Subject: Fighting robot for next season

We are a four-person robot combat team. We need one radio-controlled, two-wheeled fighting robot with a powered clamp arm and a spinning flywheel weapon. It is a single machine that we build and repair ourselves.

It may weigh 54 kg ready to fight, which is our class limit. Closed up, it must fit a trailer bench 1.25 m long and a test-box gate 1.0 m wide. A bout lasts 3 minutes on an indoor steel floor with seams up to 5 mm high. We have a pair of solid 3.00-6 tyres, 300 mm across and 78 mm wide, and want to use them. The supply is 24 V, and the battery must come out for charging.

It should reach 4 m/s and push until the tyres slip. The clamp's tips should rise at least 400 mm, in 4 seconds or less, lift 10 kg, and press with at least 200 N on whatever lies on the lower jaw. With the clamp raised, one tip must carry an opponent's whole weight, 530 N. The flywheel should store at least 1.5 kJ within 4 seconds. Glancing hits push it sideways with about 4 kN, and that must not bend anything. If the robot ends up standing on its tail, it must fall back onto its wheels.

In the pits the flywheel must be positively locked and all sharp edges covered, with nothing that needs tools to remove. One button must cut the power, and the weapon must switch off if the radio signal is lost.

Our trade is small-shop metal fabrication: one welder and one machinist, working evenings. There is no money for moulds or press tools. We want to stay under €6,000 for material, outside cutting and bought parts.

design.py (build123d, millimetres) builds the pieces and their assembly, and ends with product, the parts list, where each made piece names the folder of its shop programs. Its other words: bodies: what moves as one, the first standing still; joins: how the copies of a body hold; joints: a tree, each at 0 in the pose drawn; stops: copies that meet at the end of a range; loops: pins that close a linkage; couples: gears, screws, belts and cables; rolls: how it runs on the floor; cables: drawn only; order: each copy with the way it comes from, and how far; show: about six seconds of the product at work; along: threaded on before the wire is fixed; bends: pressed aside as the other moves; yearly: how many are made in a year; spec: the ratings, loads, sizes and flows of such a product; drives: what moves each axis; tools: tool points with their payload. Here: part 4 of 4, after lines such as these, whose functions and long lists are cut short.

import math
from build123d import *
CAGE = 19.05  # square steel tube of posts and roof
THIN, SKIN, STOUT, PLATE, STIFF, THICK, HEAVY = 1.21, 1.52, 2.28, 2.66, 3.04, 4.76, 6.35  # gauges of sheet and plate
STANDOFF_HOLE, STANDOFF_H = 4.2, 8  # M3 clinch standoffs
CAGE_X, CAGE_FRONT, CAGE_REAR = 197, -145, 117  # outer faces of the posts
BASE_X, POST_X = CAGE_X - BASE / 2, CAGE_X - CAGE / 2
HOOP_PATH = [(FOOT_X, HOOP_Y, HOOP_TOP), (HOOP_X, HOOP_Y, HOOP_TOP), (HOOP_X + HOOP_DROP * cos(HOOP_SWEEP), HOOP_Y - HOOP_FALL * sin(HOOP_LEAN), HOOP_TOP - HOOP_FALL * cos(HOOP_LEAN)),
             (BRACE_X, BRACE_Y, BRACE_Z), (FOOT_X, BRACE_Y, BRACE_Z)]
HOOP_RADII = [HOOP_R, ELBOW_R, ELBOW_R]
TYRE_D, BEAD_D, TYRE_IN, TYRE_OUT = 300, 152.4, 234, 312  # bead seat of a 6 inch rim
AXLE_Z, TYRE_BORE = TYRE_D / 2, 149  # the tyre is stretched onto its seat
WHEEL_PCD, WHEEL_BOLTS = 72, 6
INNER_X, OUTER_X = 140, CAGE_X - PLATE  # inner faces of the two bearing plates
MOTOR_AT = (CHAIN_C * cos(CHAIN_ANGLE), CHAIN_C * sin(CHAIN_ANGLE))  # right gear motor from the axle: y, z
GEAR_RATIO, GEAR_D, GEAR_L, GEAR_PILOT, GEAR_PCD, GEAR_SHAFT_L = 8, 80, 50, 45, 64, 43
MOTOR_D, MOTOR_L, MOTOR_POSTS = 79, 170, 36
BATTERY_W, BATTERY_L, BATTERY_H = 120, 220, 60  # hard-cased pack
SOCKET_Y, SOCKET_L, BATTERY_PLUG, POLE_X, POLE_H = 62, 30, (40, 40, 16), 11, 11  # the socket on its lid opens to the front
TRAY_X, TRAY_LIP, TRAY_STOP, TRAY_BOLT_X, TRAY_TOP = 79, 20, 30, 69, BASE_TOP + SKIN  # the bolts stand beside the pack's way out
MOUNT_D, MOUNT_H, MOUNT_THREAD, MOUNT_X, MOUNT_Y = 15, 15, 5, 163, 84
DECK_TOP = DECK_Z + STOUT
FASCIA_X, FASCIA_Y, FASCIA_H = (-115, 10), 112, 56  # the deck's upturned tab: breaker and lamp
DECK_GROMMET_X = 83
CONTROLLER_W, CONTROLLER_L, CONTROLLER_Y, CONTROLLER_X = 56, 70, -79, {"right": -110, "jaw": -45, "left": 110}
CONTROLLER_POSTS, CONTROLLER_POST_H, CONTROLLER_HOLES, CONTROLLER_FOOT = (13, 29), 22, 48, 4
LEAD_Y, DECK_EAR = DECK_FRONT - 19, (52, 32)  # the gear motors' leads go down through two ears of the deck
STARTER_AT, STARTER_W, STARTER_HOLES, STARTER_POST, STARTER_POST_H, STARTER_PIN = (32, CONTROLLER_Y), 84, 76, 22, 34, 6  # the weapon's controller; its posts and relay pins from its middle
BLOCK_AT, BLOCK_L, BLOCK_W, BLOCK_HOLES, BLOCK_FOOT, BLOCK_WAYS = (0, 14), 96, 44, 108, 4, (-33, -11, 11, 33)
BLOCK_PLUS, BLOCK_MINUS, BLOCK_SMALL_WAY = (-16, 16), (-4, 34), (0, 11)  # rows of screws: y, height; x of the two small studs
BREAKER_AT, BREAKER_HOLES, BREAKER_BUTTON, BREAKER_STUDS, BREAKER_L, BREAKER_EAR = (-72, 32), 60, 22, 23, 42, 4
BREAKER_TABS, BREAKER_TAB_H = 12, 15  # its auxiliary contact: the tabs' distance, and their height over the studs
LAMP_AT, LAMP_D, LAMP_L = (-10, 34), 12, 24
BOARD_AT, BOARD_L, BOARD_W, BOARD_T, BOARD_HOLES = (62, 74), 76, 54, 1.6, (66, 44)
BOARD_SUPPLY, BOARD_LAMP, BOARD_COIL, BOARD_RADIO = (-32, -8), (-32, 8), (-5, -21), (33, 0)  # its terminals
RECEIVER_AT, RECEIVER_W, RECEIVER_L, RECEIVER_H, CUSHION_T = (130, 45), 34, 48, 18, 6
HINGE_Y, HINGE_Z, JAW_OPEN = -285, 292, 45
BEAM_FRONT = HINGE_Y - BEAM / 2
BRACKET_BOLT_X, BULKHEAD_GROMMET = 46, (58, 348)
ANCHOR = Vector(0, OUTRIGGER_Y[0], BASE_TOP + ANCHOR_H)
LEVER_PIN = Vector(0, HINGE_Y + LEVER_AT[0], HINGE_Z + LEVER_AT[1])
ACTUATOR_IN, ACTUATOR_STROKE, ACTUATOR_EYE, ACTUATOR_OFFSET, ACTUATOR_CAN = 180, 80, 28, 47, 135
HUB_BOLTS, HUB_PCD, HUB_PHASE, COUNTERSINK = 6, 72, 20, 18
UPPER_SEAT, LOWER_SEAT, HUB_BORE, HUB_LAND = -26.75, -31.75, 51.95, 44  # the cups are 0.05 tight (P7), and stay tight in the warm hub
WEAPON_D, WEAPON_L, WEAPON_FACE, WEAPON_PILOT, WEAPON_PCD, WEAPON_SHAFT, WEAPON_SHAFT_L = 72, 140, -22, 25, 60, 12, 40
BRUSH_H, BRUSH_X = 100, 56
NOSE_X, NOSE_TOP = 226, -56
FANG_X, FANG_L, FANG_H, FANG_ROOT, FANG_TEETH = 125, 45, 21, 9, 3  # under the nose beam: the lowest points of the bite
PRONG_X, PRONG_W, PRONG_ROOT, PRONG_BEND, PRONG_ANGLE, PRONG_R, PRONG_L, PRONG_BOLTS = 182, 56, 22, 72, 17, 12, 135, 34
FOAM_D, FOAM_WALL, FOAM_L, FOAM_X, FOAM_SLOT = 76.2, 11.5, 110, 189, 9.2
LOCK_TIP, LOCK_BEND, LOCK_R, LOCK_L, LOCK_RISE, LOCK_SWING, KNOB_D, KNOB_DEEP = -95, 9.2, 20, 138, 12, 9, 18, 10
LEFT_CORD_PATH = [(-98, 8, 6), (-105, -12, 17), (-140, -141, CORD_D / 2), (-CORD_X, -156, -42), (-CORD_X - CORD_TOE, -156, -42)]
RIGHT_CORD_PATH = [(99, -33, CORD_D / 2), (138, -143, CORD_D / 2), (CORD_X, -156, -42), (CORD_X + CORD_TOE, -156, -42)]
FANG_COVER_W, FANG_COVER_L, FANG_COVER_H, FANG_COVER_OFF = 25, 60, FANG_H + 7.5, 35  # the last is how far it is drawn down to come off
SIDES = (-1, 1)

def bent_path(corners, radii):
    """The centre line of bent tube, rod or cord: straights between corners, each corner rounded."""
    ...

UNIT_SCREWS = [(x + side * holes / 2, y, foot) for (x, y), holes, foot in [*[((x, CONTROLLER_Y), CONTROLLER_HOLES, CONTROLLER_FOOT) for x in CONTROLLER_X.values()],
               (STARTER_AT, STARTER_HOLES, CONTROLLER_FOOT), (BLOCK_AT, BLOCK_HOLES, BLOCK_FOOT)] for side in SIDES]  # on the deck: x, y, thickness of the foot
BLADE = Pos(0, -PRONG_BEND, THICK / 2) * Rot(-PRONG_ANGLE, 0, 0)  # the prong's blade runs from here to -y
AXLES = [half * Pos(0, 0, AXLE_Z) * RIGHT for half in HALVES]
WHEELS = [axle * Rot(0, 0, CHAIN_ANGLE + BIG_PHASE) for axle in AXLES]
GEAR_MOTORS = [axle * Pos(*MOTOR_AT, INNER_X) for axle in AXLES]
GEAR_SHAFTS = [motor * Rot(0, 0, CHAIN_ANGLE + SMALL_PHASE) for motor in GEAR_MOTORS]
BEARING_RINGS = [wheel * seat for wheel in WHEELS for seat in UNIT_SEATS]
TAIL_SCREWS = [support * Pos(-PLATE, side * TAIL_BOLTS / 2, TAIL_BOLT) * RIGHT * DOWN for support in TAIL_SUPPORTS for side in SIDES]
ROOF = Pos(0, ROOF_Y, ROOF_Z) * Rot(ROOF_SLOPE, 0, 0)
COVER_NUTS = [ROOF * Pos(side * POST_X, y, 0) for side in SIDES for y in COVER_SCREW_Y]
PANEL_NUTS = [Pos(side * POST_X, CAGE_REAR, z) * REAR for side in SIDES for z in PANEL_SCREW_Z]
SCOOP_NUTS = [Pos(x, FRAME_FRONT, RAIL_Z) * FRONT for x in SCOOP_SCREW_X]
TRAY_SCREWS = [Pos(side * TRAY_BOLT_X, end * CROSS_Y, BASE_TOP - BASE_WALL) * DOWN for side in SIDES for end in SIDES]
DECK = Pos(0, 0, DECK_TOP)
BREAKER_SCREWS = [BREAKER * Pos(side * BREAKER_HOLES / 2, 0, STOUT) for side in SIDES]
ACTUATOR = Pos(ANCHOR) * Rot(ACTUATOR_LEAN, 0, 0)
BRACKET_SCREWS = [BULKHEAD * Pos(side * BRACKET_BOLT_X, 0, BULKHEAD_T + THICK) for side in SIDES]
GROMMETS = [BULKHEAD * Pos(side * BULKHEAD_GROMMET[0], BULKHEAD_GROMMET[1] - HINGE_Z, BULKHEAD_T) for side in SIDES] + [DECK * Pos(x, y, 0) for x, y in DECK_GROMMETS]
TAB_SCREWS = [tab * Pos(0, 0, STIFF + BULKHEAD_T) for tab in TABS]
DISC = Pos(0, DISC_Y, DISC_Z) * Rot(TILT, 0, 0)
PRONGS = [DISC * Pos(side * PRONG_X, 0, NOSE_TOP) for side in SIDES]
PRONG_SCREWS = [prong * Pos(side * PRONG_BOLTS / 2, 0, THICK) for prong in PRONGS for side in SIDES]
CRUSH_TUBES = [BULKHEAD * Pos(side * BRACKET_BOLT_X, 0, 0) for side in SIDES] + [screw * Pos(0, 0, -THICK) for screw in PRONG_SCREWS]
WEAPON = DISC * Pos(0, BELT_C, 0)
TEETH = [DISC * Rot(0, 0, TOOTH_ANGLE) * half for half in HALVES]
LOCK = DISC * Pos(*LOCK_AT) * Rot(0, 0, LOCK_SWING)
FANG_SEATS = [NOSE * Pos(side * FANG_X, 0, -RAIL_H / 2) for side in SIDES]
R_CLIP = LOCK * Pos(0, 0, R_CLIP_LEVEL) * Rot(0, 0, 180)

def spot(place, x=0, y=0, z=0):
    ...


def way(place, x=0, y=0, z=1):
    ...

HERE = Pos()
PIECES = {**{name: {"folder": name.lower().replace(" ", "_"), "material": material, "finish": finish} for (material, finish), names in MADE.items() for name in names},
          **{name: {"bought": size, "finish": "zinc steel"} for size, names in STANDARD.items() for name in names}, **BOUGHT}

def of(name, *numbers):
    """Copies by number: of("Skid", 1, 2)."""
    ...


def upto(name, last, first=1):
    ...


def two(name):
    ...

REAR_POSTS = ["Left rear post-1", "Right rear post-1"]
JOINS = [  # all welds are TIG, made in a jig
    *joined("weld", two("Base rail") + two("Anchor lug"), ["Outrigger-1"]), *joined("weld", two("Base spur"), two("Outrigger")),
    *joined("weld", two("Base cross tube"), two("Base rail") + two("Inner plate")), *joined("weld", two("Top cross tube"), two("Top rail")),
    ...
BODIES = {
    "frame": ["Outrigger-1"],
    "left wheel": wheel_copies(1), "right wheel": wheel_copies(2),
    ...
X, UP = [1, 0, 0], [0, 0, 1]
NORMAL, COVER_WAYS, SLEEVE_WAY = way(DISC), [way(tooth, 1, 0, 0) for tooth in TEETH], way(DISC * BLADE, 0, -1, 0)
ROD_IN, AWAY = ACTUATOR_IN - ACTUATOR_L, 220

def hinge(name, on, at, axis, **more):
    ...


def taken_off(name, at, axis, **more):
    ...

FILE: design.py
JOINTS = [
    hinge("left wheel", "frame", spot(WHEELS[0], z=TYRE_IN), X), hinge("right wheel", "frame", spot(WHEELS[1], z=TYRE_IN), X),
    hinge("left motor", "frame", spot(GEAR_MOTORS[0]), X), hinge("right motor", "frame", spot(GEAR_MOTORS[1]), X),
    hinge("jaw", "frame", [0, HINGE_Y, HINGE_Z], [-1, 0, 0], range=[0, JAW_OPEN]),
    hinge("actuator", "frame", list(ANCHOR), X, range=[-3, 3]),  # it only follows the lever, which rocks it by under 3 degrees
    {"name": "rod", "type": "slide", "on": "actuator", "moves": "rod", "at": list(LEVER_PIN), "axis": way(ACTUATOR), "range": [ROD_IN, ROD_IN + ACTUATOR_STROKE]},
    hinge("flywheel", "jaw", spot(DISC), NORMAL), hinge("weapon rotor", "jaw", spot(WEAPON), NORMAL),
    taken_off("cords", spot(DISC, *LEFT_CORD_PATH[0]), NORMAL), taken_off("right cord", spot(DISC, *RIGHT_CORD_PATH[0]), NORMAL, after={"cords": AWAY}),
    taken_off("lock clip", spot(R_CLIP), way(R_CLIP, -1, 0, 0)), taken_off("lock pin", spot(LOCK), NORMAL, after={"lock clip": AWAY}),
    *[taken_off(f"{side} cover", spot(tooth, FOAM_X), out, after={"cords": AWAY}) for side, tooth, out in zip(("left", "right"), TEETH, COVER_WAYS)],
    *[taken_off(f"{side} sleeve", spot(prong * BLADE), SLEEVE_WAY, after={"cords": AWAY, "right cord": AWAY}) for side, prong in zip(("left", "right"), PRONGS)],
    *[taken_off(f"{side} fang cover", spot(seat, z=-FANG_H), way(DISC, z=-1), range=[0, FANG_COVER_OFF]) for side, seat in zip(("left", "right"), FANG_SEATS)],
]


# ---------------------------------------------------------------- order of assembly
def put(names, source, travel):
    return [{"put": names, "from": list(source), "travel": travel}]


def each(name, places, travel, first=1, sign=1):
    """Copies that go in along their own z, those of one direction in one step."""
    steps = {}
    for number, place in enumerate(places, first):
        steps.setdefault(tuple(round(v, 6) + 0 for v in way(place, z=sign)), []).append(f"{name}-{number}")
    return [step for source, names in steps.items() for step in put(names, source, travel)]


def bolted(screw, nut, places, length, first=1):
    return each(screw, places, length + 5, first) + each(nut, places, 20, first, -1)


def through_beam(screw, places, first):
    """Screws through crush tubes; first is the number of their first washer and nut."""
    return each(screw, places, 50) + each("Beam washer", places, 20, first, -1) + each("Beam nut", places, 20, first, -1)


def from_outside(name, travel, first=1, sign=1):
    return put(of(name, first), [-sign, 0, 0], travel) + put(of(name, first + 1), [sign, 0, 0], travel)


def group(name, first, steps, **way_in):
    return [{"group": name, "steps": [{"put": first}, *steps]}, {"put": [f"@{name}"], **way_in}]


BELOW, AHEAD, ASTERN, UNDER_DISC = [0, 0, -1], [0, -1, 0], [0, 1, 0], way(DISC, z=-1)
CAGE_STEPS = [
    {"put": ["Outrigger-1"]}, *put(two("Base rail"), ASTERN, 30), *put(two("Base cross tube"), UP, 40), *put(two("Base spur"), AHEAD, 30), *put(["Outrigger-2"], AHEAD, 30),
    *put(two("Front post") + REAR_POSTS + two("Anchor lug"), UP, 30), *from_outside("Outer plate", 30), *put(two("Inner plate"), UP, 340),
    *put(two("Top rail"), UP, 30), *put(two("Top cross tube"), UP, 40), *put(["Front plate-1"], AHEAD, 40), *put(["Hinge web-1"], AHEAD, 40),
    *from_outside("Hinge bracket", 30), *put(two("Jaw stop"), UP, 20),
    *from_outside("Hinge bush", 20, sign=-1), *each("Rivet nut M6", COVER_NUTS + PANEL_NUTS, 25), *from_outside("Outrigger plug", 20), *from_outside("Outrigger plug", 20, 3),
    *[step for n, side in ((1, "left"), (2, "right")) for step in
      group(f"{side} rail", of("Side rail", n), put(of("Rivet nut M8", n, n + 2), BELOW, 25) + put(of("Rail plug", n), ASTERN, 20), **{"from": UP, "travel": 30})],
    *group("front rail", ["Front rail-1"], put(of("Rivet nut M8", 5, 6), BELOW, 25) + each("Rivet nut M6", SCOOP_NUTS, 25, 11), **{"from": UP, "travel": 40}),
    *put(two("Skid"), BELOW, 20), *put(two("Skid spacer"), BELOW, 60), *put(two("Skid washer"), BELOW, 25), *put(two("Skid screw"), BELOW, 75), *put(upto("Rail screw", 4), BELOW, 50),
    *put(["Scoop-1"], AHEAD, 30), *each("Armour screw", SCOOP_NUTS, 25, 11),
    *put(["Floor tray-1"], UP, 30), *bolted("Tray screw", "Tray nut", TRAY_SCREWS, 35), *put(two("Battery pad"), UP, 25), *put(["Battery pad-3"], ASTERN, 20),
    *[step for n in range(1, 5) for step in put([f"Mount {part}-{n}" for part in ("foot", "rubber", "head")], UP, 20)], *put(upto("Mount screw", 4), BELOW, 15),
]


def drive_steps(n, side):
    """One side's gear motor, bearings, axle, chain and tensioner."""
    out, inward, axle, shaft, wheel = way(AXLES[n - 1]), way(AXLES[n - 1], z=-1), AXLES[n - 1], GEAR_SHAFTS[n - 1], WHEELS[n - 1]
    inner, outer, under_plate = 2 * n - 1, 2 * n, [[0, 0, -70], way(axle, z=90)]
    return [
        {"put": of("Tail support", n), "path": [way(axle, 30, 0, 0), [0, 0, 200]]}, *bolted("Tail screw", "Tail nut", TAIL_SCREWS[2 * n - 2:2 * n], 16, inner),
        {"put": [f"Gear motor-{n}", f"Gear motor shaft-{n}"], "path": [way(axle, z=-GEAR_SHAFT_L - 0.3), way(axle, GEAR_D / 2 + 1, 0, 0), [0, 0, 200]]},
        *put(upto("Gear motor screw", 4 * n, 4 * n - 3), out, 25), {"put": of("Tail clamp", n), "in_place": "tied"},
        *put([f"Bearing unit-{inner}", f"Bearing unit ring-{inner}"], inward, 20),
        {"put": of("Bearing bolt", 4 * n - 3, 4 * n - 2), "path": [way(axle, z=33), *under_plate]},
        *[{"put": of(name, 4 * n - 3, 4 * n - 2), "path": [way(axle, z=-30), [0, 250, 0]]} for name in ("Bearing washer", "Bearing nut")],
        {"put": of("Bearing bolt", 4 * n - 1, 4 * n), "path": [way(axle, z=-33), *under_plate]},
        {"put": of("Axle sprocket", n), "path": [way(axle, z=-6), [0, 190, 0]]},
        *group(f"{side} axle", of("Half axle", n), put([f"Bearing unit-{outer}", f"Bearing unit ring-{outer}"], inward, 140) + put(of("Axle key", n), way(wheel, 1, 0, 0), 15), **{"from": out, "travel": 110}),
        *put(of("Bearing washer", 4 * n - 1, 4 * n), out, 20), *put(of("Bearing nut", 4 * n - 1, 4 * n), out, 20),
        *put([f"Bearing set screw-{inner}"], way(BEARING_RINGS[inner - 1], 0, 1, 0), 12),
        *put([f"Bearing set screw-{outer}"], way(BEARING_RINGS[outer - 1], 0, 1, 0), 12), *put([f"Sprocket set screw-{n + 2}"], way(wheel, 0, 1, 0), 15),
        *put(of("Motor key", n), way(shaft, 1, 0, 0), 15), *put(of("Motor sprocket", n), out, 40), *put(of("Sprocket set screw", n), way(shaft, 0, 1, 0), 15),
        {"put": of("Chain", n), "in_place": "wound"},
        *group(f"{side} tensioner", of("Tensioner spacer", n), put(of("Tensioner sleeve", n), out, 30) + put(of("Tensioner washer", 3 * n - 2), inward, 10) + put(of("Tensioner washer", 3 * n - 1), out, 10),
               path=under_plate),
        *group(f"{side} tensioner screw", of("Tensioner screw", n), put(of("Tensioner washer", 3 * n), out, 50), path=[way(axle, z=-50), [0, 0, -70], [0, 250, 0]]),
        {"put": of("Tensioner nut", n), "path": [way(axle, z=12), *under_plate]},
    ]


def wheel_steps(n, side):
    out = way(AXLES[n - 1])
    return [
        *put(of("Wheel key", n), way(WHEELS[n - 1], 1, 0, 0), 15),
        *group(f"{side} wheel", of("Wheel hub", n), [*put(of("Inner rim", n), out, 80), *put(of("Tyre", n), out, 70), *put(of("Outer rim", n), out, 70), *put(of("Wheel ring", n), out, 70),
                                                      *put(upto("Wheel bolt", WHEEL_BOLTS * n, WHEEL_BOLTS * (n - 1) + 1), out, 100)], **{"from": out, "travel": 210}),
        *put(of("Circlip", n), out, 140),
        *group(f"{side} hoop", of("Hoop foot", n), put([f"{side.capitalize()} hoop-1"], out, 20), **{"from": ASTERN, "travel": 130}),
        {"put": of("Hoop screw", 2 * n - 1, 2 * n), "path": [way(AXLES[n - 1], z=-34), [0, 60, 0]]}, {"put": of("Hoop nut", 2 * n - 1, 2 * n), "path": [way(AXLES[n - 1], z=11), [0, 130, 0]]},
    ]


JAW_STEPS = [
    {"put": ["Actuator-1", "Actuator rod-1"], "path": [[0, 0, 35], [25, -10, 0], [0, 0, 260]]},
    *[{"put": of(name, 1), "path": [[x, 0, 0], [0, 0, 165], [0, -100, 0]]} for name, x in (("Actuator pin", 65), ("Actuator washer", -70), ("Actuator nut", -70))],  # over the front plate
    *group("jaw", ["Knee beam-1"], [
        *put(upto("Jaw post", 3), UP, 20), *put(["Hinge beam-1"], UP, 20), *put(["Arch-1"], UP, 20), *put(upto("Bulkhead tab", 3), AHEAD, 20), *put(two("Lever"), ASTERN, 40), *from_outside("Beam plug", 30),
        *put(upto("Jaw tube", 3), AHEAD, 20), *from_outside("Knee gusset", 30), *put(["Nose beam-1"], way(DISC, 0, -1, 0), 20), *put([*two("Horn"), *two("Jaw brace"), "Lock lug-1"], NORMAL, 30),
        *put(["Spindle boss-1"], NORMAL, 45), *put(two("Fang"), UNDER_DISC, 20), *each("Crush tube", CRUSH_TUBES, 30),
        *from_outside("Knee plug", 20), *from_outside("Nose plug", 20), *put(two("Prong"), NORMAL, 30), *through_beam("Prong screw", PRONG_SCREWS, 3),
        *put(["Spindle-1"], UNDER_DISC, 115), *put(["Spindle collar-1"], NORMAL, 80),
        *group("hub", ["Flywheel hub-1"], [*put(["Bearing cup-1", "Bearing cone-1"], UNDER_DISC, 30), *put(["Bearing spacer-1"], NORMAL, 35), *put(["Bearing cup-2", "Bearing cone-2"], NORMAL, 30)],
               **{"from": NORMAL, "travel": 75}),
        *put(["Grease washer-1"], NORMAL, 35), *put(["Spindle nut-1"], NORMAL, 30), *put(["Split pin-1"], X, 40)], **{"from": UP, "travel": 300}),
    *from_outside("Pivot sleeve", 25), *from_outside("Pivot screw", 45), *put(["Actuator pin-2"], X, 65), *put(["Actuator washer-2"], [-1, 0, 0], 20), *put(["Actuator nut-2"], [-1, 0, 0], 20),
    *group("bulkhead", ["Bulkhead-1"], put(two("Grommet"), AHEAD, 15), **{"from": AHEAD, "travel": 30}), *bolted("Tab screw", "Tab nut", TAB_SCREWS, 16),
    *group("weapon motor", ["Motor bracket-1"], [
        *put(["Weapon motor-1", "Weapon motor shaft-1"], NORMAL, 50), *put(upto("Weapon motor washer", 4), UNDER_DISC, 20), *put(upto("Weapon motor screw", 4), UNDER_DISC, 20),
        *put(["Pulley key-1"], X, 12),
        *put(["Motor pulley-1"], UNDER_DISC, 40), *put(["Pulley set screw-1"], way(DISC, 0, 1, 0), 15)], **{"from": AHEAD, "travel": 40}),
    *through_beam("Bracket screw", BRACKET_SCREWS, 1), {"put": ["Belt-1"], "in_place": "wound"},
    *group("flywheel", ["Flywheel-1"], [
        *put(["Tooth-1"], COVER_WAYS[0], 50), *put(["Tooth-2"], COVER_WAYS[1], 50), *put(upto("Tooth screw", 4), UNDER_DISC, 40), *put(upto("Tooth washer", 4), NORMAL, 20), *put(upto("Tooth nut", 4), NORMAL, 20)],
        **{"from": NORMAL, "travel": 45}),
    *put(upto("Flywheel screw", HUB_BOLTS), NORMAL, 30),
]
ELECTRIC_STEPS = [
    *group("deck", ["Deck-1"], [
        *put(upto("Standoff", 4), BELOW, 15), *put(upto("Grommet", len(GROMMETS), 3), UP, 15), *put([*upto("Speed controller", 3), "Weapon controller-1", "Fuse block-1", "Radio switch board-1", "Receiver cushion-1"], UP, 20),
        *put(["Receiver-1"], UP, 20), *put(upto("Board screw", 4), UP, 12), *bolted("Deck screw", "Deck nut", [DECK] * len(UNIT_SCREWS), 12),
        *put(["Main breaker-1"], AHEAD, 15), *bolted("Deck screw", "Deck nut", BREAKER_SCREWS, 12, len(UNIT_SCREWS) + 1), *put(["Power lamp-1"], ASTERN, 30), *put(["Lamp nut-1"], AHEAD, 30)],
        **{"from": ASTERN, "travel": 280}),
    *put(upto("Mount screw", 8, 5), UP, 12), {"put": upto("Cable tie", 4), "in_place": "tied"},
    *put(["Battery-1"], ASTERN, 240), {"put": two("Battery strap"), "in_place": "tied"}, {"put": ["Battery plug-1"], "path": [[0, -22, 0], [0, 0, 36], [0, 150, 0]]},
    *group("rear panel", ["Rear panel-1"], put(["Battery pad-4"], AHEAD, 20), **{"from": ASTERN, "travel": 20}),
    *put(["Cover-1"], way(ROOF), 40), *each("Armour screw", COVER_NUTS + PANEL_NUTS, 25),
]
SAFETY_STEPS = [
    *put(two("Prong sleeve"), SLEEVE_WAY, 150), *put(["Tooth cover-1"], COVER_WAYS[0], 100), *put(["Tooth cover-2"], COVER_WAYS[1], 100),
    {"put": ["Right cord-1", "Right hook-1"], "in_place": "tied"}, {"put": ["Cross cord-1"], "in_place": "tied"}, {"put": ["Left cord-1", "Left hook-1"], "in_place": "tied"},
    *put(two("Fang cover"), UNDER_DISC, FANG_COVER_OFF), {"put": two("Fang cord"), "in_place": "tied"},
    *group("lock pin", ["Lock pin-1"], put(["Lock knob-1"], way(LOCK * Rot(0, 90 - LOCK_RISE, 0)), 15), **{"from": NORMAL, "travel": 110}), *put(["Lock clip-1"], way(R_CLIP, -1, 0, 0), 30),
]
# Every screw that has no lock nut gets threadlocker, the taper bearings and hinge bushes get grease, and the flywheel is balanced with its teeth on; none of this is a step here
# The spindle's nut is tightened to 80 N m and no further: the split pin's hole is marked through one of its slots in a trial assembly, and drilled there.
# Chains, belt, hose clamps, straps and ties are closed or laid on in place.
ORDER = [*CAGE_STEPS, *drive_steps(1, "left"), *drive_steps(2, "right"), *wheel_steps(1, "left"), *wheel_steps(2, "right"), *JAW_STEPS, *ELECTRIC_STEPS, *SAFETY_STEPS]


# ---------------------------------------------------------------- wiring
def run(body, d, *corners, place=HERE):
    """A cable's way through corners, each bent to 3.2 diameters."""
    path = bent_path([spot(place, *corner) for corner in corners], [3.2 * d] * (len(corners) - 2))
    stations = [(edge, along) for edge in path.order_edges() for along in ((0, 0.5) if edge.geom_type == GeomType.CIRCLE else (0,))] + [(path.order_edges()[-1], 1)]
    return [[body, list(edge @ along), list(edge % along)] for edge, along in stations]


def lead(d, colour, *corners, then=(), place=HERE):
    return {"d": d, "finish": f"{colour} rubber", "through": [*run("frame", d, *corners, place=place), *then]}


MAIN, BRANCH, LIGHT, FINE = 7.5, 5, 3, 2  # outside diameters of 16, 8, 1.5 and 0.5 mm2 fine-stranded copper; the twisted three-wire leads are FINE too
POLE_Z, STUD_Z, SOCKET_Z, TERMINAL_Z = TRAY_TOP + BATTERY_H + POLE_H - DECK_TOP, 18, 18, STANDOFF_H + BOARD_T + 4 - STOUT  # heights over the deck
UNDER_DECK, OVER_FUSES, TIE_Z, MOTOR_Z = -17, 46, STARTER_POST_H, AXLE_Z + MOTOR_AT[1] - DECK_TOP
SUPPLY_Y, OUTPUT_Y = CONTROLLER_Y + CONTROLLER_POSTS[1] + 4, CONTROLLER_Y - CONTROLLER_POSTS[1] - 4
POST_Z, POST, TAIL_X = CONTROLLER_POST_H + 1, CONTROLLER_POSTS[0], GEAR_L + MOTOR_L - INNER_X
BREAKER_X, BREAKER_Y, BREAKER_Z = [BREAKER_AT[0] + side * BREAKER_STUDS / 2 for side in SIDES], FASCIA_Y - BREAKER_L, BREAKER_AT[1] - STOUT
TAB_X, TAB_Y, TAB_Z = [BREAKER_AT[0] + side * BREAKER_TABS / 2 for side in SIDES], BREAKER_Y + 4, BREAKER_Z + BREAKER_TAB_H
STARTER_X = [STARTER_AT[0] + side * STARTER_POST for side in SIDES]
STUD_X, STUD_Y, SMALL_WAY_Y = BLOCK_L / 2 + 4.5, BLOCK_AT[1] + 10, BLOCK_AT[1] + BLOCK_W / 2 + 2
PLUS, MINUS = ([(x, BLOCK_AT[1] + y - 3.5, high + 1) for x in BLOCK_WAYS] for y, high in (BLOCK_PLUS, BLOCK_MINUS))
JAW_X, RECEIVER_Y, RECEIVER_Z = CONTROLLER_X["jaw"], RECEIVER_AT[1] - RECEIVER_L / 2 - 6, CUSHION_T + RECEIVER_H / 2
BOARD_LEFT, BOARD_FRONT, LAMP_Y, LAMP_Z = BOARD_AT[0] - BOARD_L / 2 + 2, BOARD_AT[1] - BOARD_W / 2 + 2, FASCIA_Y + STOUT - LAMP_L, LAMP_AT[1] - STOUT
SUPPLY_PINS, LAMP_PINS, COIL_PINS = ([middle - 2.5, middle + 2.5] for middle in (BOARD_AT[1] + BOARD_SUPPLY[1], BOARD_AT[1] + BOARD_LAMP[1], BOARD_AT[0] + BOARD_COIL[0]))


def on_deck(d, colour, *corners, then=()):
    return lead(d, colour, *corners, then=then, place=DECK)


def from_battery(side):
    """From the plug forward, and up between the gear motors through a grommet."""
    return [(side * POLE_X, SOCKET_Y - BATTERY_PLUG[1], POLE_Z), (side * POLE_X, -26, POLE_Z), (side * DECK_GROMMET_X, 0, POLE_Z)]


def drive_leads(side, way_number):
    """From the fuse block to a drive's controller, and from it through the deck to the motor's tail."""
    near, far, plus, minus = side * (CONTROLLER_X["left"] - POST), side * (CONTROLLER_X["left"] + POST), PLUS[way_number], MINUS[way_number]
    first, second = (-side * MOTOR_AT[0] + side * k * MOTOR_POSTS / 2 for k in (1, -1))
    turn = lambda x: [(x, OUTPUT_Y, POST_Z + 0.5), (x, LEAD_Y, POST_Z + 0.5), (x, LEAD_Y, UNDER_DECK)]
    return [on_deck(BRANCH, "red", plus, (plus[0], -24, plus[2]), (near, -24, POST_Z), (near, SUPPLY_Y, POST_Z)),
            on_deck(BRANCH, "black", minus, (minus[0], -14, minus[2]), (far, -14, minus[2]), (far, SUPPLY_Y, POST_Z)),
            on_deck(BRANCH, "red", *turn(far), (far, first, UNDER_DECK), (far, first, MOTOR_Z), (side * (TAIL_X + 14), first, MOTOR_Z)),
            on_deck(BRANCH, "black", *turn(near), (near, second, UNDER_DECK), (side * (TAIL_X + 10), second, MOTOR_Z + 3))]


def over_hinge(side):
    """The weapon motor's lead on the jaw: through its grommet to the brush holder."""
    x, z = side * BULKHEAD_GROMMET[0], BULKHEAD_GROMMET[1]
    return run("jaw", BRANCH, (x, BEAM_FRONT + 25, z), (x, BEAM_FRONT - 30, z), spot(WEAPON, x, 3, WEAPON_FACE + BRUSH_H))


def actuator_lead(side, colour):
    """From the jaw's controller through a tie, and down ahead of the hinge web."""
    post, x = JAW_X + side * POST, 5 * side - ACTUATOR_OFFSET
    end = run("actuator", LIGHT, (x, 0, ACTUATOR_CAN + 20), (x, 0, ACTUATOR_CAN), place=ACTUATOR)
    return on_deck(LIGHT, colour, (post, OUTPUT_Y, POST_Z), (post, -117, POST_Z), (post, -126, TIE_Z), (post, -158, TIE_Z), (x - 20, -176, TIE_Z), (x - 20, -198, 10), (x - 14, -198, -24), then=end)


def signal(socket, *corners):
    x = RECEIVER_AT[0] + 6 * socket - 9
    return on_deck(FINE, "white", (x, RECEIVER_Y, RECEIVER_Z), (x, *corners[0][1:]), *corners)


# Rails. 24 V: one 7S lithium pack, 25.9 V, 14 Ah, 350 A, with its own fuse; through its plug and the 200 A main breaker to the fuse block; 16 mm2 leads. It is unplugged and taken out to be charged.
#   Pushing with the weapon on takes 126 A (6.3 Ah in a bout of 3 minutes); all peaks together are 315 A for seconds, and drop 3 V.
#   80 A fuses: one speed controller for each gear motor (45 A where the tyre slips; limited to 120 A; it also brakes); 8 mm2 leads.
#   10 A fuse: the third speed controller and the jaw's actuator (limited to 5 A, which holds its push to 1500 N; its end switches are inside it); 1.5 mm2 leads.
#   60 A slow fuse: the weapon controller and its motor (31 A rated); 8 mm2 leads, which hang in a loop over the hinge. The controller gives 70 A for the 3 seconds of spin-up and then 30 A,
#     cuts out after 1 second of stall, and brakes the flywheel once its line relay drops.
#   2 A fuse: through the breaker's auxiliary contact to the radio switch board, which works the line relay (0.4 A) and feeds the power lamp (20 mA); 0.5 mm2 leads.
# The breaker is the stop: it parts the battery, and its auxiliary contact drops board, receiver and line relay, so that the coasting flywheel feeds nothing back.
# 5 V: from the board's regulator to the receiver (30 mA), in the lead that brings the weapon channel back. Three more leads take the pulses to the controllers, which feed their own fans.
CABLES = [
    on_deck(MAIN, "red", *from_battery(-1), (-DECK_GROMMET_X, 0, BREAKER_Z), (BREAKER_X[0], BREAKER_Y, BREAKER_Z)),
    on_deck(MAIN, "red", (BREAKER_X[1], BREAKER_Y, BREAKER_Z), (BREAKER_X[1], 60, BREAKER_Z), (-STUD_X, 40, STUD_Z), (-STUD_X, STUD_Y + 4, STUD_Z)),
    on_deck(MAIN, "black", *from_battery(1), (DECK_GROMMET_X, 0, 36), (STUD_X, STUD_Y, STUD_Z + 4)),
    *drive_leads(-1, 0), *drive_leads(1, 3),
    on_deck(LIGHT, "red", PLUS[1], (PLUS[1][0], -16, PLUS[1][2]), (JAW_X + POST, -34, POST_Z), (JAW_X + POST, SUPPLY_Y, POST_Z)),
    on_deck(LIGHT, "black", MINUS[1], (MINUS[1][0], -26, MINUS[1][2]), (JAW_X - POST, -32, MINUS[1][2]), (JAW_X - POST, SUPPLY_Y, POST_Z)),
    actuator_lead(-1, "red"), actuator_lead(1, "black"),
    on_deck(BRANCH, "red", PLUS[2], (PLUS[2][0], -18, PLUS[2][2]), (STARTER_X[1], -30, TIE_Z), (STARTER_X[1], SUPPLY_Y, TIE_Z)),
    on_deck(BRANCH, "black", MINUS[2], (MINUS[2][0], -14, MINUS[2][2]), (STARTER_X[0], SUPPLY_Y, TIE_Z)),
    on_deck(BRANCH, "red", (STARTER_X[1], OUTPUT_Y, TIE_Z), (STARTER_X[1], -160, TIE_Z), (56, -190, 8), then=over_hinge(1)),
    on_deck(BRANCH, "black", (STARTER_X[0], OUTPUT_Y, TIE_Z), (STARTER_X[0], -154, TIE_Z), (-42, -160, 24), (-48, -190, 8), then=over_hinge(-1)),
    on_deck(FINE, "red", (BLOCK_SMALL_WAY[0], SMALL_WAY_Y, STUD_Z), (BLOCK_SMALL_WAY[0], 48, STUD_Z), (TAB_X[0], 52, TAB_Z), (TAB_X[0], TAB_Y, TAB_Z)),
    on_deck(FINE, "red", (TAB_X[1], TAB_Y, TAB_Z), (TAB_X[1], 62, TAB_Z), (0, SUPPLY_PINS[1], TERMINAL_Z), (BOARD_LEFT, SUPPLY_PINS[1], TERMINAL_Z)),
    on_deck(FINE, "black", (BLOCK_SMALL_WAY[1], SMALL_WAY_Y, STUD_Z), (BLOCK_SMALL_WAY[1], SUPPLY_PINS[0], TERMINAL_Z), (BOARD_LEFT, SUPPLY_PINS[0], TERMINAL_Z)),
    *[on_deck(FINE, colour, (LAMP_AT[0] + x, LAMP_Y, LAMP_Z), (LAMP_AT[0] + x, y - 10, LAMP_Z), (12, y, TERMINAL_Z), (BOARD_LEFT, y, TERMINAL_Z)) for x, y, colour in zip((-2, 2), LAMP_PINS, ("red", "black"))],
    *[on_deck(FINE, colour, (x, BOARD_FRONT, TERMINAL_Z), (x, BOARD_FRONT - 9, TERMINAL_Z), (x, BOARD_FRONT - 9, OVER_FUSES), (pin, -30, OVER_FUSES), (pin, SUPPLY_Y - 2, TIE_Z - 2))
      for x, pin, colour in zip(COIL_PINS, (STARTER_AT[0] - STARTER_PIN, STARTER_AT[0] + STARTER_PIN), ("red", "black"))],
    signal(3, (CONTROLLER_X["left"], -32, RECEIVER_Z), (CONTROLLER_X["left"], SUPPLY_Y - 1.5, SOCKET_Z)),
    signal(2, (JAW_X, -16, 5), (JAW_X, SUPPLY_Y - 1.5, SOCKET_Z)),
    signal(1, (CONTROLLER_X["right"], -12, 3), (CONTROLLER_X["right"], SUPPLY_Y - 1.5, SOCKET_Z)),
    signal(0, (104, 4, RECEIVER_Z), (104, 40, 30), (BOARD_AT[0] + BOARD_RADIO[0], BOARD_AT[1] + BOARD_RADIO[1], 30), (BOARD_AT[0] + BOARD_RADIO[0], BOARD_AT[1] + BOARD_RADIO[1], TERMINAL_Z + 4)),
    on_deck(1.2, "grey", (RECEIVER_AT[0], RECEIVER_AT[1] + RECEIVER_L / 2, RECEIVER_Z), (RECEIVER_AT[0], MOUNT_Y, RECEIVER_Z), (POST_X, MOUNT_Y, RECEIVER_Z), (POST_X, CAGE_FRONT + CAGE, RECEIVER_Z)),  # the aerial lies along the open side
]

product = {
    "name": "Combat robot with a clamping jaw and a flywheel",
    "yearly": 1,
    "pieces": PIECES,
    "bodies": BODIES,
    "joins": JOINS,
    "joints": JOINTS,
    "stops": [{"joint": "jaw", "at": 0, "between": ["Nose beam-1", stop]} for stop in two("Jaw stop")],
    "loops": [{"between": ["rod", "jaw"], "at": list(LEVER_PIN), "axis": X}],
    "couples": [{"follows": f"{side} motor", "drive": f"{side} wheel", "between": [f"Motor sprocket-{n}", f"Axle sprocket-{n}"], "belt": f"Chain-{n}"} for n, side in ((1, "left"), (2, "right"))]
    + [{"follows": "weapon rotor", "drive": "flywheel", "between": ["Motor pulley-1", "Flywheel hub-1"], "belt": "Belt-1"}],
    "rolls": {"along": AHEAD, "wheels": [["left wheel", "Tyre-1"], ["right wheel", "Tyre-2"]]},
    "drives": [  # the wheels' peak is what 120 A gives through 16:1; their speed is the free one, 4.7 m/s
        *[{"joint": f"{side} wheel", "by": [f"Gear motor-{n}", f"Gear motor shaft-{n}"], "rated": 25, "peak": 75, "speed": 1800, "brake": False} for n, side in ((1, "left"), (2, "right"))],
        {"joint": "jaw", "by": ["Actuator-1", "Actuator rod-1"], "rated": 140, "peak": 140, "speed": 14, "brake": True},
        {"joint": "flywheel", "by": ["Weapon motor-1", "Weapon motor shaft-1"], "rated": 2.5, "peak": 6, "speed": 12800, "brake": False}],  # the peak is the controller's 70 A; the belt, set to 120 N a strand, holds 10 N m and slips only in a hit
    "tools": [{"on": "Nose beam-1", "at": spot(DISC * Pos(0, 0, NOSE_TOP) * BLADE, 0, -PRONG_L / 2), "payload_kg": 10}],
    "cables": CABLES,
    "order": ORDER,
    "bends": [*[["Cross cord-1", copy] for copy in two("Nose plug")], ["Left cord-1", "Prong sleeve-1"], ["Right cord-1", "Prong sleeve-2"], ["Right cord-1", "Flywheel-1"],
              *[[f"Fang cord-{n}", copy] for n in (1, 2) for copy in ("Nose beam-1", f"Fang-{n}")],
              ["Left hook-1", "Flywheel-1"], ["Right hook-1", "Flywheel-1"], ["Lock clip-1", "Lock pin-1"]],  # hooks and clip are sprung aside as they come off
    "show": [{"move": dict.fromkeys(("cords", "lock clip"), AWAY), "seconds": 0.4}, {"move": dict.fromkeys(("right cord", "lock pin"), AWAY), "seconds": 0.4},
             {"move": {**dict.fromkeys(("left cover", "right cover", "left sleeve", "right sleeve"), AWAY), **dict.fromkeys(("left fang cover", "right fang cover"), FANG_COVER_OFF)}, "seconds": 0.4},
             {"move": {"roll": 500, "jaw": JAW_OPEN}, "seconds": 2.5}, {"move": {"jaw": 0, "flywheel": 720}, "seconds": 2}, {"move": {"flywheel": 2520, "roll": 0}, "seconds": 1.5, "steady": True}],
    "spec": {"grams": 54000, "volts": 24,
             "loads": [{"on": "Prong-2", "newtons": 300, "way": UP, "at": spot(PRONGS[1] * BLADE, 0, -PRONG_L)},  # the whole bite on one prong
                       {"on": "Prong-1", "newtons": 530, "way": BELOW, "at": spot(PRONGS[0] * BLADE, 0, -PRONG_L)},  # an opponent's whole weight on one prong
                       {"on": "Spindle-1", "newtons": 4000, "way": X, "at": spot(DISC, z=UPPER_SEAT)},  # the recoil of a glancing hit, 40 N s in 10 ms; an estimate
                       {"on": "Right hoop-1", "newtons": 270, "way": [-1, 0, 0], "at": list(bent_path(HOOP_PATH, HOOP_RADII) @ 0.5)},  # the robot lies on its side
                       {"joint": "right wheel", "newton_metres": 75}, {"joint": "jaw", "newton_metres": 140}]},
}
